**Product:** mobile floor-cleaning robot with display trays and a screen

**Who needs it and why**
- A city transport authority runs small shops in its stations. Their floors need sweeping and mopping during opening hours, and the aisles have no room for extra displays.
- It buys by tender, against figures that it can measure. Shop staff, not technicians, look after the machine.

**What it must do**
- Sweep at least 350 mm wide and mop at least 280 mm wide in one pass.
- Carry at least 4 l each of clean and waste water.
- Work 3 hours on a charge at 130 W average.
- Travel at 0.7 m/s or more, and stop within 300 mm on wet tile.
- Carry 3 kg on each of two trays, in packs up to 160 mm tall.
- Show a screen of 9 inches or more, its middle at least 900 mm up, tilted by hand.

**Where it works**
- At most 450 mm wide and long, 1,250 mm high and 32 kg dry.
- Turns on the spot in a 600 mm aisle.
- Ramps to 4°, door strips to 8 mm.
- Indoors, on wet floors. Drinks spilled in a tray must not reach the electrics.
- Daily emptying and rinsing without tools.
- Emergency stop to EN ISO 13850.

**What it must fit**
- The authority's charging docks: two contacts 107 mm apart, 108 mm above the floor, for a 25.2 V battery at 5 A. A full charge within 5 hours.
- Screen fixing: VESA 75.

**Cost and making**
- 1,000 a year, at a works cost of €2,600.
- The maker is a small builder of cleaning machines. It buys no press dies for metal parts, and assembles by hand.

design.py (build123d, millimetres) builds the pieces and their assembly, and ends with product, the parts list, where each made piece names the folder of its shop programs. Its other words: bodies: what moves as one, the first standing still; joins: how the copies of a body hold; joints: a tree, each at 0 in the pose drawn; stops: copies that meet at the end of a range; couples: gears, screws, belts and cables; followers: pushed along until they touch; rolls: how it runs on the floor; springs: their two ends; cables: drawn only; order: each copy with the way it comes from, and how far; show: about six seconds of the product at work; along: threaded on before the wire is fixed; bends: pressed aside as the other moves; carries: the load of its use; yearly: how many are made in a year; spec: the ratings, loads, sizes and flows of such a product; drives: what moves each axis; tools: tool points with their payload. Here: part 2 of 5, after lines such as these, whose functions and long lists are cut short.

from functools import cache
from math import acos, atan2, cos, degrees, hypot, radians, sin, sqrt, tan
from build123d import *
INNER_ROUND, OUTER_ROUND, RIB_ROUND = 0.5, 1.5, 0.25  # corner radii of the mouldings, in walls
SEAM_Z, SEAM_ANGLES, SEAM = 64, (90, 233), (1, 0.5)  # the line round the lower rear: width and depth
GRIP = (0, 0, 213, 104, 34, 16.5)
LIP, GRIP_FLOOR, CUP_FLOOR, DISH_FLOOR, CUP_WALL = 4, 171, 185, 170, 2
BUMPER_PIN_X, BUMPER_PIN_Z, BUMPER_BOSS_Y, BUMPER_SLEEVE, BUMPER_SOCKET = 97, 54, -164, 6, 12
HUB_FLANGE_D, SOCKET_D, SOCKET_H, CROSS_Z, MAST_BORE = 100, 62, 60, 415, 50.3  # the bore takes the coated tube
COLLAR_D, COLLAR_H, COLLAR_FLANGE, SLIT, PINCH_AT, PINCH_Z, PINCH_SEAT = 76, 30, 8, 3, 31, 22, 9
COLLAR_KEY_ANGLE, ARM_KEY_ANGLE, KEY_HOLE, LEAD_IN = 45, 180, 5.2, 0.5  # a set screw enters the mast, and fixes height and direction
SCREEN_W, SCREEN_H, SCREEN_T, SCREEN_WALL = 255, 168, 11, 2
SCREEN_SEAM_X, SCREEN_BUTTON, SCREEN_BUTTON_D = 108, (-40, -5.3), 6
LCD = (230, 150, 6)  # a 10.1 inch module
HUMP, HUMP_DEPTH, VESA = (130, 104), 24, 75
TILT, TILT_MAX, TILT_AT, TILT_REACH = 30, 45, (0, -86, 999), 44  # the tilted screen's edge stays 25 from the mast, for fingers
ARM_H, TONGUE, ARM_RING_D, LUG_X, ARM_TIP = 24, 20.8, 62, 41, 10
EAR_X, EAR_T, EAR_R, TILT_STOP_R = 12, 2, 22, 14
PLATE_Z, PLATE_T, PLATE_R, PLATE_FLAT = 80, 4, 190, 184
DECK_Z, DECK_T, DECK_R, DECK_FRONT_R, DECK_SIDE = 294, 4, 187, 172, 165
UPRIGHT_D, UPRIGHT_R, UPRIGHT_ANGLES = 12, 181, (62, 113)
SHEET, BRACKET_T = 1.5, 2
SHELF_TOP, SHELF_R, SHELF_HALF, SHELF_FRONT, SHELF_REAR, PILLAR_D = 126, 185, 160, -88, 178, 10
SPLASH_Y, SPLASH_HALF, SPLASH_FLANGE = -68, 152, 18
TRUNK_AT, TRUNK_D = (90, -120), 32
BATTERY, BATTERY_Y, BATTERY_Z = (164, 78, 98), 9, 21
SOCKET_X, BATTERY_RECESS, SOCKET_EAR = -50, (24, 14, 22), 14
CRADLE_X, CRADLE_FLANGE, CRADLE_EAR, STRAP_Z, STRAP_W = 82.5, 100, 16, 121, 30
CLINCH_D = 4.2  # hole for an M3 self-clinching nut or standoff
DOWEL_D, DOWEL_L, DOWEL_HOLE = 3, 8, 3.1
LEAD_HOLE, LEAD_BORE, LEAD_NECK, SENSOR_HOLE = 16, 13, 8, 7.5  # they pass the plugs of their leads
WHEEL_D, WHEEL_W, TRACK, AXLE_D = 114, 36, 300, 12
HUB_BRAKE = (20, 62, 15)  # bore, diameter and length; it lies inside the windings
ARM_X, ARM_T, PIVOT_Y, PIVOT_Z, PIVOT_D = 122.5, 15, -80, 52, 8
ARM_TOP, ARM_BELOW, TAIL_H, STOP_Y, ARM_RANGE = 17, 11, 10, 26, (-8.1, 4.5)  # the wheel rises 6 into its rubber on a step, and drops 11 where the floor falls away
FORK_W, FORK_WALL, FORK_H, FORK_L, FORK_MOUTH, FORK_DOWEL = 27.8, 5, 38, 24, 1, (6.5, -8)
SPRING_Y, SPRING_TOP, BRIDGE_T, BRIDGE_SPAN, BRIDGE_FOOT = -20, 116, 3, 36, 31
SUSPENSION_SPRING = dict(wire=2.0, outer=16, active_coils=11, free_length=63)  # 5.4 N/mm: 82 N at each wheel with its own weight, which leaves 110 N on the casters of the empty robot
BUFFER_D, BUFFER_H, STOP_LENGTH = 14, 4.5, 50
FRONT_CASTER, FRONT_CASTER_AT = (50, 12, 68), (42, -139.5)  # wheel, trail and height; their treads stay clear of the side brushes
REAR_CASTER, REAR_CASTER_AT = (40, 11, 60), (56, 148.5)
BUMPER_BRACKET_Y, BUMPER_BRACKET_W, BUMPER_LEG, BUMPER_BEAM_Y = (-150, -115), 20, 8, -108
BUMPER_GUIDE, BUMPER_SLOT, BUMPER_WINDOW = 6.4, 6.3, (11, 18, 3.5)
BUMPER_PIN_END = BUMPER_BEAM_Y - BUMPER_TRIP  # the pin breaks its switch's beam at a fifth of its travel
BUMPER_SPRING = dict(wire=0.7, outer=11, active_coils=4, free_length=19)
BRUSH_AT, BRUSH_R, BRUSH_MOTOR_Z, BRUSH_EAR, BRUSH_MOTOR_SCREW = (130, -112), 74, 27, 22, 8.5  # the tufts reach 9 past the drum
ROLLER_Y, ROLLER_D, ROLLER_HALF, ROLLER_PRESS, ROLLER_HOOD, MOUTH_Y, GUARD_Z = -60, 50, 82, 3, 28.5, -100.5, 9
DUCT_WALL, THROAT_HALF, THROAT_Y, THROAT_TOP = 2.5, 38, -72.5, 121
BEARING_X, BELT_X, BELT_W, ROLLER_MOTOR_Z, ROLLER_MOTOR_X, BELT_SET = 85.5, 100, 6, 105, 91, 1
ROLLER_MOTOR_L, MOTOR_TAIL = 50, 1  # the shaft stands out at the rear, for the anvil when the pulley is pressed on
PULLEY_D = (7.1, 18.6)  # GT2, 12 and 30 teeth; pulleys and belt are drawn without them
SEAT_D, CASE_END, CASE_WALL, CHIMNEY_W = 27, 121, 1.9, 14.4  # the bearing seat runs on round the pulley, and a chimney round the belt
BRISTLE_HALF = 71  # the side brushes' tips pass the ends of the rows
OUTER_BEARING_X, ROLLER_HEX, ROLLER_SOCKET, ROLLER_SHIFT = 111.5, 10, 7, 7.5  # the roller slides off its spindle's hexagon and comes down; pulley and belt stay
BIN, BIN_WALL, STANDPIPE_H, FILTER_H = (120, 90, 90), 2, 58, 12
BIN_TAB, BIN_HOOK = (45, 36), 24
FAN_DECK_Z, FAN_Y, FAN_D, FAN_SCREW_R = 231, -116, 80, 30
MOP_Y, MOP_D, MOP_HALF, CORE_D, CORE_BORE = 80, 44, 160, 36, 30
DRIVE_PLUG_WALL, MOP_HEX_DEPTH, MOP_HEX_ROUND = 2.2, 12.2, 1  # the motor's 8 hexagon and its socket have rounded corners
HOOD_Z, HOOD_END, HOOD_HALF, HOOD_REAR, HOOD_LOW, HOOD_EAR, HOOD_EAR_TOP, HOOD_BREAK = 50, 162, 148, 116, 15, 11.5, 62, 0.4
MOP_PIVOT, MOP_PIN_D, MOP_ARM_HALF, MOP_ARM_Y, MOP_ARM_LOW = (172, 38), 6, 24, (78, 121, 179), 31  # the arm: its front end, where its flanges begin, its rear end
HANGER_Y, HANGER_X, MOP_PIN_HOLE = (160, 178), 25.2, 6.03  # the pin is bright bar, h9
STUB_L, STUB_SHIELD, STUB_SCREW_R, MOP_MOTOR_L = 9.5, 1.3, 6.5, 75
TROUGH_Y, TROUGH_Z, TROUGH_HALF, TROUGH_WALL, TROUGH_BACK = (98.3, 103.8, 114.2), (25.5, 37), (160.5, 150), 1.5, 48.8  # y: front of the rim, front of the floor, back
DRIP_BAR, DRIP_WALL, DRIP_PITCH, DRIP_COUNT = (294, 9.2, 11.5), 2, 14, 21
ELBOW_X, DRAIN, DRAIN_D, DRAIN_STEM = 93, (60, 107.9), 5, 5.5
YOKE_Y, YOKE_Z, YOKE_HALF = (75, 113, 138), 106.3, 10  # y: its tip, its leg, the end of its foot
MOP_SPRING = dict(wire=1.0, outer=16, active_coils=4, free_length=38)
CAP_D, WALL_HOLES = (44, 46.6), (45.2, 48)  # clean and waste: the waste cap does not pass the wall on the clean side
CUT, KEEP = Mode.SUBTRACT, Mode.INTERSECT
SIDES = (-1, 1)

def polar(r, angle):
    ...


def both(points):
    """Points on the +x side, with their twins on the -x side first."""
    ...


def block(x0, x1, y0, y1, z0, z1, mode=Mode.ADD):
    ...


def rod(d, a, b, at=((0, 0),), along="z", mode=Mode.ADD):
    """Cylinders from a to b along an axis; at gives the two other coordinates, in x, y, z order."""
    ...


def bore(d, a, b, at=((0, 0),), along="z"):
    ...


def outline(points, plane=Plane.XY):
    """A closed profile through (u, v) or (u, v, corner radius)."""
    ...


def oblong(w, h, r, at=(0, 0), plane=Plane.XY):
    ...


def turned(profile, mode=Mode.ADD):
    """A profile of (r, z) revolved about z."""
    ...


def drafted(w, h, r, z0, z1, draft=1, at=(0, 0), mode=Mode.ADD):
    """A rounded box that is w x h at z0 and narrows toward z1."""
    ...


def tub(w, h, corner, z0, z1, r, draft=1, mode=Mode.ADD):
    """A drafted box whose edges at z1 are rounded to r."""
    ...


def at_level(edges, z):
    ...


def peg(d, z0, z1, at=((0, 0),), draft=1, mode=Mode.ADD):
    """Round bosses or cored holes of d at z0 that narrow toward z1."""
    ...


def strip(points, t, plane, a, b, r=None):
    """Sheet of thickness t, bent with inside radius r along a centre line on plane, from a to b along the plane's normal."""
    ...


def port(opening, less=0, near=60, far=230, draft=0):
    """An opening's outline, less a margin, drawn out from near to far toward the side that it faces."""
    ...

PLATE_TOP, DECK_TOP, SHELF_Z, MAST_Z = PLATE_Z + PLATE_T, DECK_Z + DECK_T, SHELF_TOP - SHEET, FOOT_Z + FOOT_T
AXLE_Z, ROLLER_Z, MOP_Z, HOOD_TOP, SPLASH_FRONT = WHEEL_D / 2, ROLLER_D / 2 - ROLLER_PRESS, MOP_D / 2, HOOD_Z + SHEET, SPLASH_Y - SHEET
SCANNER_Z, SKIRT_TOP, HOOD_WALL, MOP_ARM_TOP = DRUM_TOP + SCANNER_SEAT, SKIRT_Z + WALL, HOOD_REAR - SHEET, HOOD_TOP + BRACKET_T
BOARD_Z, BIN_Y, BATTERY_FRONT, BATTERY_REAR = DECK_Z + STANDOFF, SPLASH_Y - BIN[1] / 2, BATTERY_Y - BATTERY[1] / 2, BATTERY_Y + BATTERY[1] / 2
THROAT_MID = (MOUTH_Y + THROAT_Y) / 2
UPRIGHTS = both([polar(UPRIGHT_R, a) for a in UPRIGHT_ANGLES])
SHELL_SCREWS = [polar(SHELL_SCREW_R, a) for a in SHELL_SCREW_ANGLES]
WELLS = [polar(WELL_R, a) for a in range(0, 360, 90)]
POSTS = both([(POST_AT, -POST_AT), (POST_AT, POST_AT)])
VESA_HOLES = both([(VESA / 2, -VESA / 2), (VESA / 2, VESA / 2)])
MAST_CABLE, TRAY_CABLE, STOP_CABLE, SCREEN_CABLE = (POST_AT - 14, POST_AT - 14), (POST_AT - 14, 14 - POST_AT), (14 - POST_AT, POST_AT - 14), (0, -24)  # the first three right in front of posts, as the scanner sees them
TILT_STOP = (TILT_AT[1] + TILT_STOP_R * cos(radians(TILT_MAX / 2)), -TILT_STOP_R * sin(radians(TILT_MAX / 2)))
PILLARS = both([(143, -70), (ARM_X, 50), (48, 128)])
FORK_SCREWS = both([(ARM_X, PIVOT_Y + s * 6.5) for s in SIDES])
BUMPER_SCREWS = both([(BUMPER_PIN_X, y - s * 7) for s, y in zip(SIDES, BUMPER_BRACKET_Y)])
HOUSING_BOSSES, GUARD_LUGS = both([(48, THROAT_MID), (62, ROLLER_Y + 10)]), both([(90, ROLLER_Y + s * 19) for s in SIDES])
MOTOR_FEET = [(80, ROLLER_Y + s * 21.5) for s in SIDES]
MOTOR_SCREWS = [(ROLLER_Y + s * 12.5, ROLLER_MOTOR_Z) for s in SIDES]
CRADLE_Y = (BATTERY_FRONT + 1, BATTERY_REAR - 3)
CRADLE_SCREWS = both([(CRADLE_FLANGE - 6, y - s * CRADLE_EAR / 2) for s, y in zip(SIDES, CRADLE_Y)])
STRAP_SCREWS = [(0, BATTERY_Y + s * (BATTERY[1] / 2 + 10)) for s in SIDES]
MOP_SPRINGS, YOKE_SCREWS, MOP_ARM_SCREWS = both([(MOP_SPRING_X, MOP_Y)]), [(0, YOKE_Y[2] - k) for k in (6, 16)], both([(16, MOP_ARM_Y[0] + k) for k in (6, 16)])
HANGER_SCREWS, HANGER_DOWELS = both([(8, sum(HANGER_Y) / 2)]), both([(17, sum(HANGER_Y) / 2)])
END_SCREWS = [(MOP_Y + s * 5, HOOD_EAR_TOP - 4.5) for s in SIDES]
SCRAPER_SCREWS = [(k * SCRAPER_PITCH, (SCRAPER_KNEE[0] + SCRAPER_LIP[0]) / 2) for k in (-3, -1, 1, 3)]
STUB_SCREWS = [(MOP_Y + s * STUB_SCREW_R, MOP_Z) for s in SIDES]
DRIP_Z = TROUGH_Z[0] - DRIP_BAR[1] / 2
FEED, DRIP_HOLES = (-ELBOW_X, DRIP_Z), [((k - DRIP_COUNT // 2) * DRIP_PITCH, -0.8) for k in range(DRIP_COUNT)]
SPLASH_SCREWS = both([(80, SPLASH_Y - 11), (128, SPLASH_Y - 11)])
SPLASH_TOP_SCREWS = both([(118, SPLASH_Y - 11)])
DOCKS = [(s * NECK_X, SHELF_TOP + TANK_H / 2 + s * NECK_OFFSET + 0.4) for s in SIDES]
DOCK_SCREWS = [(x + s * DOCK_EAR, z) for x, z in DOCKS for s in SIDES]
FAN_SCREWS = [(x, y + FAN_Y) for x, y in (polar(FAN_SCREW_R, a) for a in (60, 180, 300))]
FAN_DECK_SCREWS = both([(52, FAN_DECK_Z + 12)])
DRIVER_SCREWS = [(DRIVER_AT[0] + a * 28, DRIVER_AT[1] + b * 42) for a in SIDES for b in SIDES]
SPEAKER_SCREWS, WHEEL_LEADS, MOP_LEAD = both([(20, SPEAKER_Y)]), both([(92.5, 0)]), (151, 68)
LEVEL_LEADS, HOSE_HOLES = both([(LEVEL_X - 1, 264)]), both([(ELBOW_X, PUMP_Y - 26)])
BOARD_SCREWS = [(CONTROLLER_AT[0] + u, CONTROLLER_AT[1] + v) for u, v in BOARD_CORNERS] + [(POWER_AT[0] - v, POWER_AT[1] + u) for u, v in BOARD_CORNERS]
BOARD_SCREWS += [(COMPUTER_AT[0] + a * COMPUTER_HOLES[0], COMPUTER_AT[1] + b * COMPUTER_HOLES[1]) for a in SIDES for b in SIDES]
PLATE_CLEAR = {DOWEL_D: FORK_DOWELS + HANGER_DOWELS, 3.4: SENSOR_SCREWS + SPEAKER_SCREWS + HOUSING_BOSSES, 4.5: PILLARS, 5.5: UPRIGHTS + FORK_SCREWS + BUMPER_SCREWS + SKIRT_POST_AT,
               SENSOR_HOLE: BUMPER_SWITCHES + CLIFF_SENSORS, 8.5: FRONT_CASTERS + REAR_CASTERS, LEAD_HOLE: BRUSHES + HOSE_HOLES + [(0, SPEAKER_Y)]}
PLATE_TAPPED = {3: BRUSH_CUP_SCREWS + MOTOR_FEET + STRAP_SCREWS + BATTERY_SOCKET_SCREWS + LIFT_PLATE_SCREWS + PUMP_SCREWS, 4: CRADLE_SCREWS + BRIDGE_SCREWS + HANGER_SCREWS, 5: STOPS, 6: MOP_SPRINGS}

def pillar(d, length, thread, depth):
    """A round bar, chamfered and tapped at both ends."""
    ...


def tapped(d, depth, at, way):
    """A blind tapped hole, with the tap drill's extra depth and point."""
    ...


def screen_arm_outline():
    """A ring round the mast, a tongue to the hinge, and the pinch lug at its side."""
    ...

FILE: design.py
@cache
def make_screen_arm():
    with BuildPart() as p:
        extrude(screen_arm_outline(), ARM_H / 2, both=True)
        bore(MAST_BORE, -ARM_H, ARM_H)
        peg(MAST_BORE + 2 * LEAD_IN, -ARM_H / 2, 2 * LEAD_IN - ARM_H / 2, draft=45, mode=CUT)
        bore(5, 0, ARM_RING_D, along="y")
        block(0, 60, -SLIT / 2, SLIT / 2, -ARM_H, ARM_H, CUT)
        bore(5.5, 0, TONGUE, [(LUG_X, 0)], "y")
        bore(5, -TONGUE, 0, [(LUG_X, 0)], "y")
        bore(6.1, -TONGUE, TONGUE, [(TILT_AT[1], 0)], "x")
        bore(4, -TONGUE, TONGUE, [TILT_STOP], "x")
    return p.part


@cache
def make_screen_ear():
    """In the screen's axes: x across, y up the glass, z out of it."""
    back, half, reach = -HUMP_DEPTH, VESA / 2 + 7.5, -TILT_REACH
    with BuildPart() as p:
        strip([(half, back - EAR_T / 2), (EAR_X + EAR_T / 2, back - EAR_T / 2), (EAR_X + EAR_T / 2, reach - EAR_R)], EAR_T, Plane.XZ, -half, half)
        extrude(outline([(-half, back), (-half, back - 12), (-EAR_R + 2, reach - EAR_R, 14), (EAR_R - 2, reach - EAR_R, 14), (half, back - 12), (half, back)], Plane.YZ), half, dir=(1, 0, 0), mode=KEEP)
        bore(4.5, back - EAR_T, back, [(VESA / 2, s * VESA / 2) for s in SIDES])
        bore(6.2, 0, 20, [(0, reach)], "x")
        with BuildSketch(Plane.YZ):
            with BuildLine(mode=Mode.PRIVATE):
                arc = CenterArc((0, reach), TILT_STOP_R, -90 - TILT_MAX / 2 + 0.8, TILT_MAX - 1.6)
            SlotArc(arc, 7.4)
        extrude(amount=20, mode=CUT)
    return p.part


def screen_hollow():
    w = SCREEN_WALL
    with BuildPart() as p:
        tub(SCREEN_W - 2 * w, SCREEN_H - 2 * w, 4, 0, -SCREEN_T + w, INNER_ROUND * w, 3)
        tub(HUMP[0] - 2 * w, HUMP[1] - 2 * w, 8, -SCREEN_T + w, -HUMP_DEPTH + w, INNER_ROUND * w, 10)
        fillet(at_level(p.edges(), w - SCREEN_T).filter_by_position(Axis.X, -HUMP[0] / 2, HUMP[0] / 2).filter_by_position(Axis.Y, -HUMP[1] / 2, HUMP[1] / 2), OUTER_ROUND * w)
    return p.part


@cache
def make_screen_housing():
    w = SCREEN_WALL
    with BuildPart() as p:
        drafted(SCREEN_W, SCREEN_H, 6, 0, -SCREEN_T, 3)
        tub(*HUMP, 10, -SCREEN_T + 1, -HUMP_DEPTH, OUTER_ROUND * w, 10)
        fillet(at_level(p.edges(), -SCREEN_T).filter_by_position(Axis.X, -HUMP[0] / 2, HUMP[0] / 2).filter_by_position(Axis.Y, -HUMP[1] / 2, HUMP[1] / 2), INNER_ROUND * w)
        add(screen_hollow(), mode=CUT)
        peg(9.5, -HUMP_DEPTH + 1, -HUMP_DEPTH + 10, VESA_HOLES)
        fillet(at_level(p.edges(), w - HUMP_DEPTH).filter_by(lambda e: e.is_closed), RIB_ROUND * w)
        bore(5, -HUMP_DEPTH, -HUMP_DEPTH + 8, VESA_HOLES)
        bore(8.2, -HUMP_DEPTH, -HUMP_DEPTH + w, [SCREEN_CABLE])
        bore(SCREEN_BUTTON_D, -SCREEN_W, 5 - SCREEN_W / 2, [SCREEN_BUTTON], "x")
        for s in SIDES:  # the seams of the back
            extrude(outline([(s * SCREEN_SEAM_X + u, v - SCREEN_T) for u, v in ((-SEAM[0] / 2, 0), (SEAM[0] / 2, 0), (SEAM[0] / 4, SEAM[1]), (-SEAM[0] / 4, SEAM[1]))], Plane.XZ), SCREEN_H, both=True, mode=CUT)
    return p.part


@cache
def make_display():
    with BuildPart() as p:
        extrude(oblong(SCREEN_W - 2 * SCREEN_WALL - 1, SCREEN_H - 2 * SCREEN_WALL - 1, 3.5), -1.5)
        w, h, t = LCD
        block(-w / 2, w / 2, -h / 2, h / 2, -1.5 - t, -1)
        for s in SIDES:  # its strips of foam tape
            block(-100, 100, s * (h / 2 - 15), s * h / 2, SCREEN_WALL - SCREEN_T, -t)
    return p.part


@cache
def make_screen_button():
    """The housing's side is z = 0."""
    with BuildPart() as p:
        turned([(0, -8), (SCREEN_BUTTON_D / 2, -8), (SCREEN_BUTTON_D / 2, 0), (3.75, 0), (3.75, 1), (2.5, 1), (2.5, 4, 1), (0, 4)])
    return p.part


@cache
def make_jack():
    with BuildPart() as p:
        turned([(0, -13), (3.25, -13), (3.25, -8), (4, -8), (4, 0), (5, 0), (5, 2), (2.8, 2), (2.8, -7), (0, -7)])
    return p.part


# ---------------------------------------------------------------- frame
@cache
def make_base_plate():
    inner, outer = (TRACK - WHEEL_W) / 2 - 1.5, (TRACK + WHEEL_W) / 2 + 2.5
    with BuildPart() as p:
        with BuildSketch(Plane.XY.offset(PLATE_Z)):
            Circle(PLATE_R)
            Rectangle(2 * PLATE_FLAT, 2 * PLATE_R + 2, mode=KEEP)
            for s in SIDES:
                wheel = [(inner, -58, 3), (outer, -58, 6), (outer, 58, 6), (inner, 58, 3), (inner, SPRING_Y + 11), (ARM_X - 9.5, SPRING_Y + 11, 5), (ARM_X - 9.5, SPRING_Y - 11, 5), (inner, SPRING_Y - 11)]
                add(outline([(s * q[0], *q[1:]) for q in wheel]), mode=CUT)
            add(oblong(BATTERY[0] + 1, BATTERY[1] + 1, 1, (0, BATTERY_Y)), mode=CUT)
            with Locations(*WHEEL_LEADS, MOP_LEAD):  # these leads are laid in from the side, through a neck
                Circle(LEAD_HOLE / 2, mode=CUT)
            add([oblong(2 * WHEEL_LEADS[1][0], LEAD_NECK, 0), oblong(LEAD_NECK, 24, 0, (MOP_LEAD[0], MOP_LEAD[1] - 12))], mode=CUT)
            add(oblong(2 * THROAT_HALF + 2, THROAT_Y - MOUTH_Y + 1, 2, (0, THROAT_MID)), mode=CUT)
            add(oblong(11, 22, 3, (BELT_X, ROLLER_Y)), mode=CUT)
            add(oblong(2 * YOKE_HALF + 3, YOKE_Y[2] - YOKE_Y[0] + 2, 2, (0, (YOKE_Y[0] + YOKE_Y[2]) / 2 + 1)), mode=CUT)
            add(oblong(94, 40, 6, (0, CUP_FLOOR + 13.5)), mode=CUT)
        extrude(amount=PLATE_T)
        for d, places in [*PLATE_CLEAR.items(), *PLATE_TAPPED.items()]:
            bore(d, PLATE_Z, PLATE_TOP, places)
    return p.part


@cache
def make_upright():
    with BuildPart() as p:
        pillar(UPRIGHT_D, DECK_Z - PLATE_TOP, 5, 12)
    return p.part


@cache
def make_shelf_pillar():
    with BuildPart() as p:
        pillar(PILLAR_D, SHELF_Z - PLATE_TOP, 4, 10)
    return p.part


@cache
def make_deck():
    with BuildPart() as p:
        with BuildSketch(Plane.XY.offset(DECK_Z)) as sketch:
            Circle(DECK_R)
            add(outline([(0, 0), polar(400, -56), polar(400, 0), polar(400, 56)]), mode=CUT)
            Circle(DECK_FRONT_R)
            add([oblong(60, GRIP[3] - 4, 5, (s * (DECK_SIDE + 30), 0)) for s in SIDES], mode=CUT)  # the grips pass here when the shell is lifted off
            fillet([v for v in sketch.vertices() if abs(hypot(v.X, v.Y) - DECK_R) < 0.01], 3)
        extrude(amount=DECK_T)
        for d, places in ((3.4, SPLASH_TOP_SCREWS), (4, SHELL_SCREWS + WELLS), (CLINCH_D, BOARD_SCREWS), (5.5, UPRIGHTS), (6.6, POSTS), (TRUNK_D, both([TRUNK_AT]))):
            bore(d, DECK_Z, DECK_TOP, places)
    return p.part


@cache
def make_tank_shelf():
    half, nose, guide = BIN[0] / 2 + 5, SPLASH_Y - BIN[1], SHELF_HALF + SHEET / 2
    side = [(half, nose, 12), (half, SHELF_FRONT, 5), (SPLASH_HALF - 2, SHELF_FRONT, 8), (SPLASH_HALF - 2, -62), (SHELF_HALF - 4, -62), (SHELF_HALF - 4, SHELF_REAR)]
    with BuildPart() as p:
        extrude(outline(side + [(-q[0], *q[1:]) for q in reversed(side)], Plane.XY.offset(SHELF_Z)), SHEET, dir=(0, 0, 1))
        rod(2 * SHELF_R, SHELF_Z, SHELF_TOP, mode=KEEP)
        strip([(-guide, SHELF_TOP + 12), (-guide, SHELF_Z + SHEET / 2), (guide, SHELF_Z + SHEET / 2), (guide, SHELF_TOP + 12)], SHEET, Plane.XZ, -58, 58, 1.2)
        extrude(oblong(2 * THROAT_HALF - 8, 19, 3, (0, THROAT_MID), Plane.XY.offset(SHELF_Z)), SHEET, mode=CUT)
        bore(4, SHELF_Z, SHELF_TOP, PILLARS)
        bore(3.4, SHELF_Z, SHELF_TOP, SPLASH_SCREWS)
    return p.part


@cache
def make_splash_wall():
    y, z0, z1 = SPLASH_Y - SHEET / 2, SHELF_TOP + SHEET / 2, DECK_Z - SHEET / 2
    with BuildPart() as p:
        strip([(SPLASH_Y - SPLASH_FLANGE, z0), (y, z0), (y, z1), (SPLASH_Y - SPLASH_FLANGE, z1)], SHEET, Plane.YZ, -SPLASH_HALF, SPLASH_HALF)
        add(port((0, 0, SHELF_TOP, BIN[0] + 4, 2 * (FAN_DECK_Z - 1 - SHELF_TOP), 3)), mode=CUT)
        bore(CLINCH_D, SHELF_TOP, SHELF_TOP + SHEET, SPLASH_SCREWS)
        bore(CLINCH_D, DECK_Z - SHEET, DECK_Z, SPLASH_TOP_SCREWS)
        for d, places in ((CLINCH_D, DOCK_SCREWS + FAN_DECK_SCREWS), (3.4, DRIVER_SCREWS), (SENSOR_HOLE, LEVEL_LEADS), (WALL_HOLES[0], DOCKS[:1]), (WALL_HOLES[1], DOCKS[1:])):
            bore(d, SPLASH_FRONT, SPLASH_Y, places, "y")
    return p.part


def hat(half, low, high, tip, t, plane, a, b, mid=0):
    """A hat section about mid: its brim's centre line at low, its crown's at high."""
    strip([(mid - tip, low), (mid - half, low), (mid - half, high), (mid + half, high), (mid + half, low), (mid + tip, low)], t, plane, a, b)


@cache
def make_battery_cradle():
    """It hangs under the base plate by four ears, and comes down with the battery; its rear wall keeps off what the mop throws."""
    t, (y0, y1), wall = BRACKET_T, CRADLE_Y, BATTERY_REAR + 0.5 + BRACKET_T / 2
    with BuildPart() as p:
        hat(CRADLE_X + t / 2, PLATE_Z - t / 2, BATTERY_Z - t / 2, CRADLE_FLANGE, t, Plane.XZ, -y1, -y0)
        block(-CRADLE_FLANGE, CRADLE_FLANGE, y0 + CRADLE_EAR, y1 - CRADLE_EAR, PLATE_Z - 4 * t, PLATE_Z, CUT)
        strip([(BATTERY_Y, BATTERY_Z - t / 2), (wall, BATTERY_Z - t / 2), (wall, PLATE_Z - 0.5)], t, Plane.YZ, 3 - CRADLE_X, CRADLE_X - 3)
        bore(4.5, PLATE_Z - t, PLATE_Z, CRADLE_SCREWS)
    return p.part


@cache
def make_battery_strap():
    with BuildPart() as p:
        hat(BATTERY[1] / 2 + 0.5 + SHEET / 2, PLATE_TOP + SHEET / 2, STRAP_Z + SHEET / 2, BATTERY[1] / 2 + 15, SHEET, Plane.YZ, -STRAP_W / 2, STRAP_W / 2, BATTERY_Y)
        bore(3.4, PLATE_TOP, PLATE_TOP + SHEET, STRAP_SCREWS)
    return p.part


def pad(w, h, t, border=0):
    with BuildPart() as p:
        extrude(oblong(w, h, 3), t)
        if border:
            extrude(oblong(w - 2 * border, h - 2 * border, 2), t, mode=CUT)
    return p.part


@cache
def make_battery_pad():
    return pad(STRAP_W, BATTERY[1] - 10, 3)


@cache
def make_battery():
    w, deep, high = BATTERY_RECESS
    with BuildPart() as p:
        extrude(oblong(*BATTERY[:2], 3), BATTERY[2])
        chamfer(p.edges().group_by(Axis.Z)[0], 2)
        block(SOCKET_X - w / 2, SOCKET_X + w / 2, -BATTERY[1] / 2, deep - BATTERY[1] / 2, BATTERY[2] - high, BATTERY[2], CUT)  # its contacts look up from the floor of this recess
    return p.part


@cache
def make_battery_socket():
    """Its foot stands on z = 0 in front of the pack, whose face is y = 0; the pack plugs in as it is raised."""
    (w, deep, high), top = BATTERY_RECESS, BATTERY_Z + BATTERY[2] - PLATE_TOP
    with BuildPart() as p:
        extrude(oblong(2 * SOCKET_EAR + 9, 10, 3, (0, -6)), 3)
        block(-9, 9, -11, -1, 0, top)
        block(1 - w / 2, w / 2 - 1, -2, deep - 0.5, top - high, top)
        chamfer(p.edges().filter_by_position(Axis.Z, top - high - 0.1, top - high + 0.1).filter_by_position(Axis.Y, 1, deep), 1)
        bore(3.4, 0, 3, both([(SOCKET_EAR, -6)]))
    return p.part


# ---------------------------------------------------------------- wheels, suspension, casters and bumper guides
@cache
def make_swing_arm():
    """About its pivot; x is its thickness."""
    axle, seat, stop = -PIVOT_Y, SPRING_Y - PIVOT_Y, STOP_Y - PIVOT_Y
    shape = [(-ARM_BELOW, -ARM_BELOW, 10), (axle + 10, -ARM_BELOW, 6), (axle + 17, 0, 6), (stop + 10, 0, 2), (stop + 10, TAIL_H, 2), (axle + 16, TAIL_H, 4), (axle + 10, ARM_TOP, 4), (seat - 14, ARM_TOP, 10), (seat - 34, ARM_BELOW, 10), (-ARM_BELOW, ARM_BELOW, 10)]
    with BuildPart() as p:
        extrude(outline(shape, Plane.YZ), ARM_T / 2, both=True)
        bore(PIVOT_D + 2, -ARM_T, ARM_T, along="x")
        bore(AXLE_D, -ARM_T, ARM_T, [(axle, AXLE_Z - PIVOT_Z)], "x")
        for d, y, z in ((PIVOT_D + 2, 0, 0), (AXLE_D, axle, AXLE_Z - PIVOT_Z)):
            add([Solid.make_cone(d / 2 + LEAD_IN, 0, d / 2 + LEAD_IN, Plane((s * ARM_T / 2, y, z), z_dir=(-s, 0, 0))) for s in SIDES], mode=CUT)
        bore(6, -ARM_BELOW, AXLE_Z - PIVOT_Z, [(0, axle)])
        bore(10, -1, TAIL_H + 1, [(0, stop)])
        tapped(6, 10, (0, seat, ARM_TOP), (0, 0, -1))
    return p.part


FORK_HALF = [(FORK_W / 2, 0), (FORK_W / 2, FORK_H), (FORK_W / 2 - FORK_WALL + FORK_MOUTH, FORK_H), (FORK_W / 2 - FORK_WALL, FORK_H - 2 * FORK_MOUTH), (FORK_W / 2 - FORK_WALL, FORK_WALL)]
FORK_SECTION = FORK_HALF + [(-x, z) for x, z in reversed(FORK_HALF)]
FORK_DOWEL_HOLES = [(k * FORK_DOWEL[0], -k * FORK_DOWEL[1]) for k in SIDES]


@cache
def make_pivot_fork():
    """A length of channel with its back on z = 0; two dowels set the wheel's direction."""
    with BuildPart() as p:
        extrude(outline(FORK_SECTION, Plane.XZ), FORK_L / 2, both=True)
        bore(PIVOT_D, -FORK_W, FORK_W, [(0, PLATE_Z - PIVOT_Z)], "x")
        bore(5, 0, FORK_WALL, [(0, y - PIVOT_Y) for _, y in FORK_SCREWS[:2]])
        bore(DOWEL_HOLE, 0, FORK_WALL, FORK_DOWEL_HOLES)
    return p.part


def grooved(r, z, groove, width, end):
    """The end of a pin's profile: an E-clip groove from z, then a chamfered tip."""
    return [(r, z), (groove / 2, z), (groove / 2, z + width), (r, z + width), (r, end - 0.5), (r - 0.5, end), (0, end)]


PIVOT_PIN = [(0, -2), (6, -2), (6, 0), (PIVOT_D / 2 - 0.025, 0), *grooved(PIVOT_D / 2 - 0.025, FORK_W + 0.2, 6, 0.8, FORK_W + 3)]
BUMPER_PIN_CLIP, BUMPER_PIN_TIP = BUMPER_BRACKET_Y[0] + BUMPER_LEG - BUMPER_BOSS_Y, BUMPER_SLEEVE - BUMPER_SOCKET + 1
BUMPER_PIN = [(0, BUMPER_PIN_TIP), (2.5, BUMPER_PIN_TIP), (3, BUMPER_PIN_TIP + 0.5), *grooved(3, BUMPER_PIN_CLIP, 5, 0.8, BUMPER_PIN_END - BUMPER_BOSS_Y)]
HANGER_W = 2 * (HANGER_X + BRACKET_T)
MOP_PIN_END = grooved(MOP_PIN_D / 2, HANGER_W + 0.15, 5, 0.8, HANGER_W + 4)
MOP_PIN = [(r, HANGER_W - z) for r, z in reversed(MOP_PIN_END)] + MOP_PIN_END


@cache
def make_pivot_pin():
    with BuildPart() as p:
        turned(PIVOT_PIN)
    return p.part


@cache
def make_spring_bridge():
    t = BRIDGE_T
    with BuildPart() as p:
        hat((BRIDGE_SPAN + t) / 2, t / 2, SPRING_TOP - PLATE_TOP + t / 2, BRIDGE_FOOT + 7, t, Plane.YZ, -8, 8)
        bore(4.5, 0, t, [(0, s * BRIDGE_FOOT) for s in SIDES])
        bore(6, 10, 40)
    return p.part


def coil(spring, length):
    """The room that the coils take at this length."""
    with BuildPart() as p:
        rod(spring["outer"], 0, length)
        bore(spring["outer"] - 2 * spring["wire"], 0, length)
    return p.part


SUSPENSION_FITTED, MOP_FITTED, BUMPER_FITTED = SPRING_TOP - PIVOT_Z - ARM_TOP, PLATE_Z - HOOD_TOP, BUMPER_BRACKET_Y[0] - BUMPER_BOSS_Y


@cache
def make_suspension_spring():
    return coil(SUSPENSION_SPRING, SUSPENSION_FITTED)


@cache
def make_mop_spring():
    return coil(MOP_SPRING, MOP_FITTED)


@cache
def make_bumper_spring():
    return coil(BUMPER_SPRING, BUMPER_FITTED)


@cache
def make_hub_stator():
    """+z points inboard from the wheel's middle."""
    shoulder = TRACK / 2 - ARM_X - ARM_T / 2
    with BuildPart() as p:
        rod(84, -10, 10)
        bore(HUB_BRAKE[1], -10, HUB_BRAKE[2] - 10)
        rod(HUB_BRAKE[0], -14, shoulder)
        rod(AXLE_D, 0, shoulder + ARM_T + 8)
        block(-AXLE_D, 1 - AXLE_D / 2, -6, 6, shoulder + 2, shoulder + ARM_T - 2, CUT)
    return p.part


@cache
def make_hub_rotor():
    h = WHEEL_W / 2
    with BuildPart() as p:
        turned([(0, -h), (20, -h), (24, 2 - h), (44, 2 - h), (46, -h), (49, -h), (49, h), (46, h), (44, h - 2), (24, h - 2), (20, h), (10.05, h), (10.05, 10.1), (42.5, 10.1), (42.5, -10.1), (10.05, -10.1), (10.05, -14.1), (0, -14.1)])
    return p.part


@cache
def make_tyre():
    h = WHEEL_W / 2 - 1
    with BuildPart() as p:
        turned([(49, -h), (WHEEL_D / 2, -h, 4), (WHEEL_D / 2, h, 4), (49, h)])
    return p.part


@cache
def make_stop_screw():
    with BuildPart() as p:
        turned([(0, 4.5), (5, 4.5), (5, 0), (3, 0), (3, -STOP_LENGTH), (2.5, -STOP_LENGTH), (2.5, -STOP_LENGTH - 9.5), (0, -STOP_LENGTH - 9.5)])
        hexagon(3, 2, 4.5, CUT)
    return p.part


@cache
def make_caster_stem(d, trail, h):
    with BuildPart() as p:
        turned([(0, h - 6), (15, h - 6), (15, h - 2), (12, h), (4, h), (4, PLATE_TOP + 11), (0, PLATE_TOP + 11)])
    return p.part


@cache
def make_caster_fork(d, trail, h):
    z = d / 2
    with BuildPart() as p:
        extrude(outline([(-10, h - 12), (14, h - 12), (trail + 7, z - 6, 5), (trail - 6, z - 6, 5)], Plane.YZ), 10.5, both=True)
        block(-8.5, 8.5, -30, 30, 0, h - 14, CUT)
        rod(32, h - 13, h - 6)
        rod(6, -12, 12, [(trail, z)], "x")
    return p.part


@cache
def make_caster_wheel(d):
    with BuildPart() as p:
        turned([(3.05, -8.3), (6, -8.3), (6, -8), (d / 2, -8, 3), (d / 2, 8, 3), (6, 8), (6, 8.3), (3.05, 8.3)])
    return p.part


def spacer_profile(caster):
    h = PLATE_Z - caster[2]
    return [(4.25, 0), (10.5, 0), (11, 0.5), (11, h - 0.5), (10.5, h), (4.25, h)]


@cache
def make_caster_spacer():
    with BuildPart() as p:
        turned(spacer_profile(REAR_CASTER))
    return p.part


@cache
def make_front_caster_spacer():
    with BuildPart() as p:
        turned(spacer_profile(FRONT_CASTER))
    return p.part

@cache
def make_bumper_bracket():
    """A solid block that takes the bumper's blows and carries the skirt. The pin swings in the front leg's hole; the slot behind the clip's window holds it only up and down."""
    (y0, y1), half = BUMPER_BRACKET_Y, BUMPER_BRACKET_W / 2
    with BuildPart() as p:
        block(-half, half, y0, y1, SKIRT_TOP, PLATE_Z)
        extrude(oblong(*BUMPER_WINDOW, (y0 + BUMPER_LEG + BUMPER_WINDOW[0] / 2, BUMPER_PIN_Z), Plane.YZ), half, both=True, mode=CUT)
        block(-half, half, y0 + BUMPER_LEG + 1, y1, BUMPER_PIN_Z - BUMPER_SLOT / 2, BUMPER_PIN_Z + BUMPER_SLOT / 2, CUT)
        bore(BUMPER_GUIDE, y0, y0 + BUMPER_LEG, [(0, BUMPER_PIN_Z)], "y")
        for _, y in BUMPER_SCREWS[:2]:
            tapped(5, 10, (0, y, PLATE_Z), (0, 0, -1))
        tapped(5, 11, (0, BUMPER_SCREWS[0][1], SKIRT_TOP), (0, 0, 1))
    return p.part


@cache
def make_bumper_pin():
    with BuildPart() as p:
        turned(BUMPER_PIN)
    return p.part


# ---------------------------------------------------------------- side brushes and sweeping roller
def hexagon(across, z0, z1, mode=Mode.ADD):
    with BuildSketch(Plane.XY.offset(z0)) as s:
        RegularPolygon(across / 2, 6, major_radius=False)
    extrude(s.sketch, z1 - z0, mode=mode)


def lozenge(d, ear, z):
    """A round flange with an ear to each side along x."""
    r, small = d / 2, 5.5
    a = acos((r - small) / ear)
    with BuildSketch(Plane.XY.offset(z)) as s:
        Circle(r)
        with Locations((-ear, 0), (ear, 0)):
            Circle(small)
        for k in SIDES:
            add(outline([(k * r * cos(a), r * sin(a)), (k * (ear + small * cos(a)), small * sin(a)), (k * (ear + small * cos(a)), -small * sin(a)), (k * r * cos(a), -r * sin(a))]).face().located(Location()))
    return s.sketch


@cache
def make_brush_cup():
    """The motor's face lies on z = 0."""
    top = PLATE_Z - BRUSH_MOTOR_Z
    with BuildPart() as p:
        peg(32.4, top, -2.5)
        extrude(lozenge(35, BRUSH_EAR, top - 2.5), 2.5, dir=(0, 0, 1))
        peg(27.6, top, 0, mode=CUT)
        bore(8.2, -2.5, 0)
        bore(3.4, -2.5, 0, both([(BRUSH_MOTOR_SCREW, 0)]))
        bore(3.4, top - 2.5, top, both([(BRUSH_EAR, 0)]))
    return p.part


@cache
def make_brush_motor():
    with BuildPart() as p:
        rod(25, 0, 21)
        rod(24.4, 21, 50)
        rod(8, -2, 0)
        bore(6.1, -2, 10)
        bore(3, 0, 5, both([(BRUSH_MOTOR_SCREW, 0)]))
    return p.part


@cache
def make_brush_shaft():
    with BuildPart() as p:
        rod(6, -6, 10)
        hexagon(5, -13, -6)
        bore(3, -13, -5)
    return p.part


@cache
def make_side_brush():
    top = BRUSH_MOTOR_Z - 6
    with BuildPart() as p:
        turned([(0, top - 9), (11, top - 9), (13, top - 4), (11, top), (0, top)])
        sections = [(3.5, 3, 1, top - 5, 9), (5, 2.4, 0.8, 5.5, 40), (7, 1.4, 0.5, 0.7, BRUSH_R - 0.1)]  # width, height, corner, level and radius
        tuft = loft([oblong(w, h, r, (0, z), Plane.YZ.offset(x)) for w, h, r, z, x in sections], ruled=True, mode=Mode.PRIVATE)
        add([tuft.rotate(Axis.Z, a) for a in (0, 120, 240)])
        hexagon(5.05, top - 7, top, CUT)
        bore(3.4, 0, top)
    return p.part


def nozzle(inset, below=0, above=0):
    """The roller housing's body: a hood over the roller that narrows into the throat."""
    lean = lambda z: (z - ROLLER_Z) * tan(radians(1))
    z0, z1, roof, x = ROLLER_Z - below, THROAT_TOP + above, ROLLER_Z + ROLLER_HOOD - inset, BEARING_X - inset
    outer, inner = OUTER_ROUND * DUCT_WALL - inset, INNER_ROUND * DUCT_WALL + inset
    half = [(x - lean(z0), z0), (x - lean(52), 52 - inset / 2, outer), (THROAT_HALF - inset, PLATE_Z - 2 - inset / 2, inner), (THROAT_HALF - inset - 0.7, z1)]
    side = [(MOUTH_Y + inset + lean(z0), z0), (ROLLER_Y + ROLLER_HOOD - inset - lean(z0), z0), (ROLLER_Y + ROLLER_HOOD - inset - lean(roof), roof, ROLLER_HOOD - 1.5 - inset), (THROAT_Y - inset, roof, 2 + inset), (THROAT_Y - inset - 1.2, z1), (MOUTH_Y + inset + lean(z1), z1)]
    with BuildPart() as p:
        extrude(outline(side, Plane.YZ), 100, both=True)
        extrude(outline(half + [(-u, *rest) for u, *rest in reversed(half)], Plane.XZ), 120, both=True, mode=KEEP)
        fillet([e for e in p.edges() if abs((e @ 0.5).X) > 1 and z0 + 0.1 < (e @ 0.5).Z < z1 - 0.1 and abs((e % 0.5).Y) < 0.9999], outer)
    return p.part


def chimney(inset, z1, mode=Mode.ADD):
    """The belt's way up to the base plate."""
    drafted(CHIMNEY_W - 2 * inset, SEAT_D - 2 * inset, 3.5 - inset, ROLLER_Z, z1, 0.6, (BELT_X, ROLLER_Y), mode)


def half_barrel(d, x0, x1, way):
    """Half a cylinder on the roller's axis, above (1) or below (-1) it, with drafted ends."""
    with BuildPart() as barrel:
        rod(d, x0, x1, [(ROLLER_Y, ROLLER_Z)], "x")
        drafted(abs(x1 - x0), 60, 0, ROLLER_Z, ROLLER_Z + way * 20, 0.6, ((x0 + x1) / 2, ROLLER_Y), KEEP)
    return barrel.part


def pulley_case(inset, way, end=None):
    """Half of the barrel round the pulley and the spindle's outer bearing."""
    return half_barrel(SEAT_D - 2 * inset, BELT_X - CHIMNEY_W / 2 + inset, end or CASE_END - inset, way)


def half_seats(way, lug):
    """Half of each 608 bearing's seat with its screw lugs, and of the pulley's case, above (1) or below (-1) the roller's axis."""
    axis = [(ROLLER_Y, ROLLER_Z)]
    with BuildPart() as seats:
        for s in SIDES:
            rod(SEAT_D, s * (BEARING_X - 1.5), s * (BEARING_X + 10), axis, "x")
            drafted(9.6, 47, 3, ROLLER_Z, ROLLER_Z + way * 2.5, 1, (s * (BEARING_X + 4), ROLLER_Y))
        drafted(2 * (BEARING_X + 9), 60, 0, ROLLER_Z, ROLLER_Z + way * 20, 0.7, (0, ROLLER_Y), KEEP)
    add([seats.part, pulley_case(0, way)])
    add([pulley_case(CASE_WALL, way, OUTER_BEARING_X - 0.3), half_barrel(22, BELT_X, CASE_END - CASE_WALL, way)], mode=CUT)
    if lug:
        peg(7.8, ROLLER_Z, ROLLER_Z + way * lug, GUARD_LUGS)
    for s in SIDES:
        shift = ROLLER_SHIFT if (s, way) == (-1, 1) else 0  # the idle seat is open outward in the housing; the guard's half holds the roller home
        add(half_barrel(22, s * (BEARING_X - 0.13), s * (BEARING_X + 7.13 + shift), way), mode=CUT)
        bore(16, s * (BEARING_X - 4), s * (BEARING_X + 10), axis, "x")


@cache
def make_roller_housing():
    with BuildPart() as p:
        add(nozzle(0))
        peg(8, 44, PLATE_Z, HOUSING_BOSSES, 0.6)
        fillet(p.edges().filter_by(lambda e: e.is_closed and e.geom_type != GeomType.CIRCLE), INNER_ROUND * DUCT_WALL)  # the bosses' roots
        add(nozzle(DUCT_WALL, 1, 1), mode=CUT)
        chimney(0, PLATE_Z - 0.5)
        half_seats(1, 11)
        fillet([p.edges().sort_by_distance((s * BEARING_X, ROLLER_Y, ROLLER_Z + SEAT_D / 2))[0] for s in SIDES], INNER_ROUND * DUCT_WALL)  # the seats' roots
        chimney(CASE_WALL, PLATE_Z, CUT)
        peg(2.5, PLATE_Z, PLATE_Z - 11, HOUSING_BOSSES, 0.6, CUT)
        peg(4.8, 40, PLATE_Z - 13.5, HOUSING_BOSSES, 0.6, CUT)
        bore(4, ROLLER_Z, ROLLER_Z + 8, GUARD_LUGS)
    return p.part


def guard_box(inset, z1):
    length = ROLLER_Y + ROLLER_HOOD - MOUTH_Y
    drafted(2 * (BEARING_X - inset), length - 2 * inset, 0, ROLLER_Z, z1, 1, (0, MOUTH_Y + length / 2), CUT if inset else Mode.ADD)


@cache
def make_roller_guard():
    with BuildPart() as p:
        guard_box(0, GUARD_Z)
        guard_box(DUCT_WALL, GUARD_Z)
        half_seats(-1, 0)
        bore(3.4, GUARD_Z, ROLLER_Z, GUARD_LUGS)
    return p.part


@cache
def make_squeegee():
    return pad(2 * ROLLER_HALF, 17, 1)


BRUSH_ENDS = (ROLLER_SHIFT + 0.5 - ROLLER_HALF, ROLLER_HALF)
SHAFT_ENDS, SEAT_R = (-BEARING_X - 7, ROLLER_HALF - ROLLER_SOCKET), 3.995  # the idle 608 bearing slides off, so that the brush can be changed
ROLLER_SHAFT = [(0, SHAFT_ENDS[0]), (3.5, SHAFT_ENDS[0]), (SEAT_R, SHAFT_ENDS[0] + 0.5), (SEAT_R, -BEARING_X), (5, -BEARING_X), (5, SHAFT_ENDS[1] - 0.5), (4.5, SHAFT_ENDS[1]), (0, SHAFT_ENDS[1])]
SPINDLE_ENDS, SPINDLE_R = (SHAFT_ENDS[1] + 0.3, OUTER_BEARING_X + 7), 4.005  # k5 seats of two 608 bearings
ROLLER_SPINDLE = [(0, SPINDLE_ENDS[0]), (4.5, SPINDLE_ENDS[0]), (6, SPINDLE_ENDS[0] + 1.5), (6, BEARING_X), (SPINDLE_R, BEARING_X), (SPINDLE_R, SPINDLE_ENDS[1] - 0.5), (3.5, SPINDLE_ENDS[1]), (0, SPINDLE_ENDS[1])]


@cache
def make_roller_shaft():
    with BuildPart() as p:
        turned(ROLLER_SHAFT)
    return p.part


@cache
def make_roller_spindle():
    """Its hexagon drives the brush and carries that end of it."""
    with BuildPart() as p:
        turned(ROLLER_SPINDLE)
        hexagon(ROLLER_HEX, *SPINDLE_ENDS, KEEP)
    return p.part


@cache
def make_roller_brush():
    # the bristles are drawn all round as short as the floor bends them
    with BuildPart() as p:
        rod(24, *BRUSH_ENDS)
        for a in range(45, 360, 90):
            row = oblong(12, 3, 0, (ROLLER_D / 2 - ROLLER_PRESS - 6.1, 0), Plane.XY.offset(-BRISTLE_HALF)).face().rotate(Axis.Z, a)
            add(Solid.extrude_linear_with_rotation(row, (0, 0, 0), (0, 0, 2 * BRISTLE_HALF), 180))
        bore(10.05, *BRUSH_ENDS)
        hexagon(ROLLER_HEX + 0.1, SHAFT_ENDS[1], ROLLER_HALF, CUT)
        bore(4, -13, 0, [(0, 0)], "x")
    return p.part


@cache
def make_roller_pulley():
    r, h = PULLEY_D[1] / 2, BELT_W / 2 + 0.5
    with BuildPart() as p:
        turned([(4, -h - 0.6), (r + 1.4, -h - 0.6), (r + 1.4, -h), (r, -h), (r, h), (r + 1.4, h), (r + 1.4, h + 0.6), (9, h + 0.6), (9, 10.5), (4, 10.5)])
        bore(3, -9, 0, [(0, 7.5)], "x")
    return p.part


@cache
def make_motor_pulley():
    r, h = PULLEY_D[0] / 2, BELT_W / 2 + 0.5
    with BuildPart() as p:
        turned([(1.57, -h - 0.5), (r + 2, -h - 0.5), (r + 2, -h), (r, -h), (r, h), (r + 2, h), (r + 2, h + 0.5), (1.57, h + 0.5)])
    return p.part


@cache
def make_belt():
    """In the plane of the pulleys, about the roller's axis; the motor lies along +x."""
    span = ROLLER_MOTOR_Z - ROLLER_Z
    a = acos((PULLEY_D[1] - PULLEY_D[0]) / 2 / span)
    with BuildPart() as p:
        for more, mode in ((0.8, Mode.ADD), (0, CUT)):
            small, large = PULLEY_D[0] / 2 + more, PULLEY_D[1] / 2 + more
            with BuildSketch():
                with BuildLine():
                    round_roller = ThreePointArc((large * cos(a), large * sin(a)), (-large, 0), (large * cos(a), -large * sin(a)))
                    round_motor = ThreePointArc((span + small * cos(a), -small * sin(a)), (span + small, 0), (span + small * cos(a), small * sin(a)))
                    Line(round_roller @ 1, round_motor @ 0)
                    Line(round_motor @ 1, round_roller @ 0)
                make_face()
            extrude(amount=BELT_W / 2, both=True, mode=mode)
    return p.part


@cache
def make_roller_motor():
    with BuildPart() as p:
        rod(36, -ROLLER_MOTOR_L, 0)
        rod(13, 0, 3)
        bore(3.25, -ROLLER_MOTOR_L, 3)
        bore(3, -5, 0, [(0, y - ROLLER_Y) for y, _ in MOTOR_SCREWS])
    return p.part


@cache
def make_roller_motor_shaft():
    with BuildPart() as p:
        rod(3.17, -ROLLER_MOTOR_L - MOTOR_TAIL, BELT_X - ROLLER_MOTOR_X + 4)
    return p.part


@cache
def make_motor_bracket():
    t, x = BRACKET_T, ROLLER_MOTOR_X + BRACKET_T / 2
    with BuildPart() as p:
        strip([(72, PLATE_TOP + t / 2), (x, PLATE_TOP + t / 2), (x, ROLLER_MOTOR_Z + 13)], t, Plane.XZ, -ROLLER_Y - 26.5, -ROLLER_Y + 26.5, 1)
        bore(3.4, PLATE_TOP, PLATE_TOP + t, MOTOR_FEET)
        with BuildSketch(Plane.YZ.offset(x)):  # slots, to tension the belt
            for d, places in ((3.4, MOTOR_SCREWS), (13.2, [(ROLLER_Y, ROLLER_MOTOR_Z)])):
                with Locations(*places):
                    SlotOverall(d + 2 * BELT_SET, d, 90)
        extrude(amount=t, both=True, mode=CUT)
    return p.part


# ---------------------------------------------------------------- dust bin and fan
@cache
def make_throat_gasket():
    return pad(2 * THROAT_HALF + 4, 30, 5, 5.5)


@cache
def make_filter_gasket():
    """Soft open-cell polyurethane, 10 kPa at a quarter's squeeze: 16 N on the filter."""
    return pad(BIN[0], BIN[1] - 6, 4, 4)


def standpipe(inset, z0, z1, mode=Mode.ADD):
    drafted(2 * (THROAT_HALF - 2 - inset), 23 - 2 * inset, 5 - inset, z0, z1, 1, (0, THROAT_MID - BIN_Y), mode)


@cache
def make_dust_bin():
    (w, d, h), (reach, high), r = BIN, BIN_TAB, BIN_HOOK / 2
    y = d / 2 + reach - 10 - r
    with BuildPart() as p:
        tub(w, d, 8, h, 0, OUTER_ROUND * BIN_WALL)
        extrude(outline([(-1.3, h), (-0.9, h - high), (0.9, h - high), (1.3, h)], Plane.XZ.offset(2 - d / 2)), reach + 2, dir=(0, 1, 0))  # finger hook, between the tanks
        extrude(outline([(y - r - 0.5, h - high - 1), (y - r, h - 10, r - 0.5), (y + r, h - 10, r - 0.5), (y + r + 0.5, h - high - 1)], Plane.YZ), 2, both=True, mode=CUT)
        drafted(w - 2 * BIN_WALL, d - 2 * BIN_WALL, 6, h, BIN_WALL, mode=CUT)
        standpipe(0, 1, STANDPIPE_H)
        fillet(at_level(p.edges(), BIN_WALL), INNER_ROUND * BIN_WALL)
        fillet(p.edges().filter_by_position(Axis.X, -2, 2).filter_by_position(Axis.Y, d / 2 - 1, d / 2).filter_by_position(Axis.Z, h - high + 1, h - 1), INNER_ROUND * BIN_WALL)
        standpipe(BIN_WALL, 0, STANDPIPE_H, CUT)
    return p.part


@cache
def make_filter():
    w, d = BIN[0] - 2 * BIN_WALL - 0.6, BIN[1] - 2 * BIN_WALL - 0.6
    folds = [(k * 6, 8 if k % 2 else -4) for k in range(-9, 10)]
    with BuildPart() as p:
        extrude(oblong(*BIN[:2], 8), FILTER_H)
        chamfer(p.edges().group_by(Axis.Z)[-1], 1.5)  # leads it in under the gasket
        extrude(oblong(w, d, 6), -6)
        block(-53, 53, -33, 33, -6, FILTER_H, CUT)
        extrude(outline(folds + [(u, v + 2.5) for u, v in reversed(folds)], Plane.XZ), 34, both=True)
    return p.part


@cache
def make_fan_deck():
    """Its front lip stops the bin over the throat."""
    z, y, half, lip = FAN_DECK_Z + SHEET / 2, SPLASH_FRONT - SHEET / 2, BIN[0] / 2 + 3, SPLASH_Y - BIN[1] - SHEET / 2 - 0.05
    with BuildPart() as p:
        strip([(lip, FAN_DECK_Z - 10), (lip, z), (y, z), (y, FAN_DECK_Z + 19)], SHEET, Plane.YZ, -half, half)
        bore(32, FAN_DECK_Z, FAN_DECK_Z + SHEET, [(0, FAN_Y)])
        bore(3.4, FAN_DECK_Z, FAN_DECK_Z + SHEET, FAN_SCREWS)
        bore(3.4, y - SHEET, y + SHEET, FAN_DECK_SCREWS, "y")
    return p.part


@cache
def make_fan():
    feet = [(x, y - FAN_Y) for x, y in FAN_SCREWS]
    with BuildPart() as p:
        turned([(0, 0), (19, 0), (19, 5), (FAN_D / 2, 5, 3), (FAN_D / 2, 30, 5), (24, 30), (24, 50, 3), (0, 50)])
        block(0, 43, 14, 38, 7, 27)
        rod(9, 0, 6, feet)
        bore(FAN_D - 5, 8, 26)
        bore(30, 0, 9)
        block(0, 43, 16, 36, 9, 25, CUT)
        bore(5.1, 25, 45)
        bore(3, 0, 6, feet)
    return p.part


@cache
def make_impeller():
    with BuildPart() as p:
        rod(66, 22, 24)
        rod(5, 20, 45)
        with BuildSketch(Plane.XY.offset(10)):
            with PolarLocations(24, 9):
                Rectangle(18, 1.2, rotation=35)
        extrude(amount=13)
    return p.part


@cache
def make_silencer():
    with BuildPart() as p:
        block(43, 62, 10, 38, 0, 32)
        block(43, 56, 16, 36, 9, 25, CUT)
    return p.part


# ---------------------------------------------------------------- mop unit and its lift
def mop_hood_sheet():
    z, x, y = HOOD_Z + SHEET / 2, HOOD_END - SHEET / 2, HOOD_REAR - SHEET / 2
    with BuildPart() as p:
        strip([(MOP_Y - HOOD_EAR, z), (y, z), (y, HOOD_LOW)], SHEET, Plane.YZ, -HOOD_HALF, HOOD_HALF)
        strip([(-x, HOOD_EAR_TOP), (-x, z), (x, z), (x, HOOD_EAR_TOP)], SHEET, Plane.XZ, -MOP_Y - HOOD_EAR, -MOP_Y + HOOD_EAR)
        for d, places in ((CLINCH_D, MOP_ARM_SCREWS + SCRAPER_SCREWS), (6.6, MOP_SPRINGS), (DRAIN_D + 0.1, [DRAIN])):
            bore(d, HOOD_Z, HOOD_TOP, places)
        bore(4.1, HOOD_WALL, HOOD_REAR, [FEED], "y")
        bore(CLINCH_D, -HOOD_END, HOOD_END, END_SCREWS[:1], "x")
        bore(3, -HOOD_END, HOOD_END, END_SCREWS[1:], "x")
    return p.part


@cache
def make_mop_hood():
    """The lower edge of its rear wall is broken: a hand meets it under the drum."""
    with BuildPart() as p:
        add(mop_hood_sheet())
        chamfer(p.edges().group_by(Axis.Z)[0], HOOD_BREAK)
    return p.part


@cache
def make_mop_arm():
    """A channel that reaches forward from its hinge; its web lies on the hood."""
    t, (front, knee, rear), z = BRACKET_T, MOP_ARM_Y, HOOD_TOP + BRACKET_T / 2
    x = MOP_ARM_HALF - t / 2
    with BuildPart() as p:
        strip([(-x, MOP_ARM_LOW), (-x, z), (x, z), (x, MOP_ARM_LOW)], t, Plane.XZ, -rear, -knee)
        extrude(outline([(knee, 60), (knee, HOOD_Z - 7), (MOP_PIVOT[0] - 12, MOP_ARM_LOW), (rear, MOP_ARM_LOW, 5), (rear, 60)], Plane.YZ), MOP_ARM_HALF, both=True, mode=KEEP)
        half = MOP_ARM_HALF - 2 * t - 0.5
        extrude(outline([(-half, knee + 1), (-half, front, 4), (half, front, 4), (half, knee + 1)], Plane.XY.offset(HOOD_TOP)), t, dir=(0, 0, 1))
        bore(3.1, HOOD_TOP, MOP_ARM_TOP, MOP_ARM_SCREWS)
        bore(CLINCH_D, HOOD_TOP, MOP_ARM_TOP, YOKE_SCREWS)
        bore(MOP_PIN_D + 2, -MOP_ARM_HALF, MOP_ARM_HALF, [MOP_PIVOT], "x")
    return p.part


@cache
def make_mop_hanger():
    t, (y0, y1), low = BRACKET_T, HANGER_Y, MOP_PIVOT[1] - 6.5
    x = HANGER_X + t / 2
    with BuildPart() as p:
        strip([(-x, low), (-x, PLATE_Z - t / 2), (x, PLATE_Z - t / 2), (x, low)], t, Plane.XZ, -y1, -y0)
        extrude(outline([(y0, PLATE_Z), (y0, HOOD_Z), (y0 + 6, low, 4), (y1, low, 4), (y1, PLATE_Z)], Plane.YZ), HANGER_W, both=True, mode=KEEP)
        bore(4.5, PLATE_Z - t, PLATE_Z, HANGER_SCREWS)
        bore(DOWEL_HOLE, PLATE_Z - t, PLATE_Z, HANGER_DOWELS)
        bore(MOP_PIN_HOLE, -HANGER_W, HANGER_W, [MOP_PIVOT], "x")
    return p.part


@cache
def make_mop_pin():
    with BuildPart() as p:
        turned(MOP_PIN)
    return p.part


@cache
def make_mop_end_plate():
    """It hangs on a stud and a screw."""
    y0, y1, low, top = MOP_Y - HOOD_EAR, MOP_Y + HOOD_EAR, MOP_Z - 11.5, HOOD_EAR_TOP - 0.2
    with BuildPart() as p:
        extrude(outline([(y0, low, 11), (y1, low, 11), (y1, top, 2), (y0, top, 2)], Plane.YZ), BRACKET_T / 2, both=True)
        bore(3.2, -2, 2, END_SCREWS, "x")
        bore(3.4, -2, 2, STUB_SCREWS, "x")
        bore(5, -2, 2, [(MOP_Y, MOP_Z)], "x")
    return p.part


MOP_STUB = [(2.5, 0), (CORE_D / 2, 0), (CORE_D / 2, STUB_SHIELD), (11.5, STUB_SHIELD), (11.5, STUB_L - 7), (10.005, STUB_L - 7), (10.005, STUB_L - 0.5), (9.5, STUB_L), (2.5, STUB_L)]  # k5 seat of a 6804 bearing


@cache
def make_mop_stub():
    """Its flange shields the bearing. One pair of holes is tapped, for the idle end; the other lets the motor's screws through."""
    with BuildPart() as p:
        turned(MOP_STUB)
        bore(3, 0, STUB_L, both([(STUB_SCREW_R, 0)]))
        bore(3.4, 0, STUB_L, [(0, s * STUB_SCREW_R) for s in SIDES])
    return p.part


@cache
def make_mop_motor():
    with BuildPart() as p:
        turned([(0, 0), (11.5, 0), (11.5, 2), (14, 2), (14, MOP_MOTOR_L), (4.05, MOP_MOTOR_L), (4.05, MOP_MOTOR_L - 12), (0, MOP_MOTOR_L - 12)])
        bore(3, 0, 6, [(0, s * STUB_SCREW_R) for s in SIDES])
    return p.part


@cache
def make_mop_motor_shaft():
    with BuildPart() as p:
        rod(8, MOP_MOTOR_L - 12, MOP_MOTOR_L + 2)
        with BuildSketch(Plane.XY.offset(MOP_MOTOR_L + 2)) as s:
            RegularPolygon(4, 6, major_radius=False)
            fillet(s.vertices(), MOP_HEX_ROUND + 0.1)
        extrude(amount=13)
        chamfer(p.edges().group_by(Axis.Z)[-1], 0.6)
    return p.part


@cache
def make_drive_plug():
    r, inner, outer = CORE_BORE / 2 - 0.05, INNER_ROUND * DRIVE_PLUG_WALL, OUTER_ROUND * DRIVE_PLUG_WALL
    with BuildPart() as p:
        turned([(0, 0), (r, 0, outer), (r - 0.15, 14), (r - 2.1, 14), (r - 2.3, 2.5, inner), (7.2, 2.5, inner), (7, 14.2), (0, 14.2)])
        with BuildSketch() as s:
            RegularPolygon(4.15, 6, major_radius=False)
            fillet(s.vertices(), MOP_HEX_ROUND + 0.2)
        extrude(amount=MOP_HEX_DEPTH, taper=0.5, mode=CUT)
        fillet(at_level(p.edges(), MOP_HEX_DEPTH), MOP_HEX_ROUND)
    return p.part


@cache
def make_ring(inner, outer, length):
    with BuildPart() as p:
        rod(outer, 0, length)
        bore(inner, 0, length)
    return p.part


CORE_SEAT = [(16.5, 0), (16.01, 0.5), (16.01, 8), (CORE_BORE / 2, 8)]  # H7 for a 6804 bearing, from which the roller slides off


@cache
def make_mop_core():
    length = 2 * MOP_HALF
    with BuildPart() as p:
        turned([(CORE_D / 2, 0), *CORE_SEAT, *((r, length - z) for r, z in reversed(CORE_SEAT)), (CORE_D / 2, length)])
    return p.part


def gutter(inset, above=0):
    """The trough's body: its front leans forward over the roller, and its rear corners follow the drum."""
    (rim_y, floor_y, back), (z0, z1), (long, short) = TROUGH_Y, TROUGH_Z, TROUGH_HALF
    slope, low, top = (floor_y - rim_y) / (z1 - z0), z0 + inset, z1 + above
    front = lambda z: rim_y + (z1 - z) * slope + inset * sqrt(1 + slope**2)
    half = [(long - inset, rim_y - 5), (long - inset, rim_y + 2.7 - inset / 3), (short - inset / 2, back - inset)]
    with BuildPart() as p:
        extrude(outline(half + [(-x, y) for x, y in reversed(half)], Plane((0, 0, top), (1, 0, 0), (0, 0, 1))), low - top, taper=1)
        extrude(outline([(front(top), top), (front(low), low), (back + 1, low), (back + 1, top)], Plane.YZ), long, both=True, mode=KEEP)
        fillet(p.edges().group_by(Axis.Z)[0], OUTER_ROUND * TROUGH_WALL - inset)
    return p.part


@cache
def make_trough():
    """It slides in on the drip bar, its high back behind the scraper's lip, until its tab meets the bar's end; the mop door shuts it in."""
    with BuildPart() as p:
        add(gutter(0))
        add(gutter(TROUGH_WALL), mode=CUT)
        drafted(2 * TROUGH_HALF[1] - 4, TROUGH_WALL, 0, TROUGH_Z[1], TROUGH_BACK, 0.6, (0, TROUGH_Y[2] - TROUGH_WALL / 2))
        drafted(TROUGH_WALL, 6, 0, TROUGH_Z[0], DRIP_Z - 2, 0.6, (-(DRIP_BAR[0] + TROUGH_WALL) / 2, DRAIN[1] + 0.5))
    return p.part
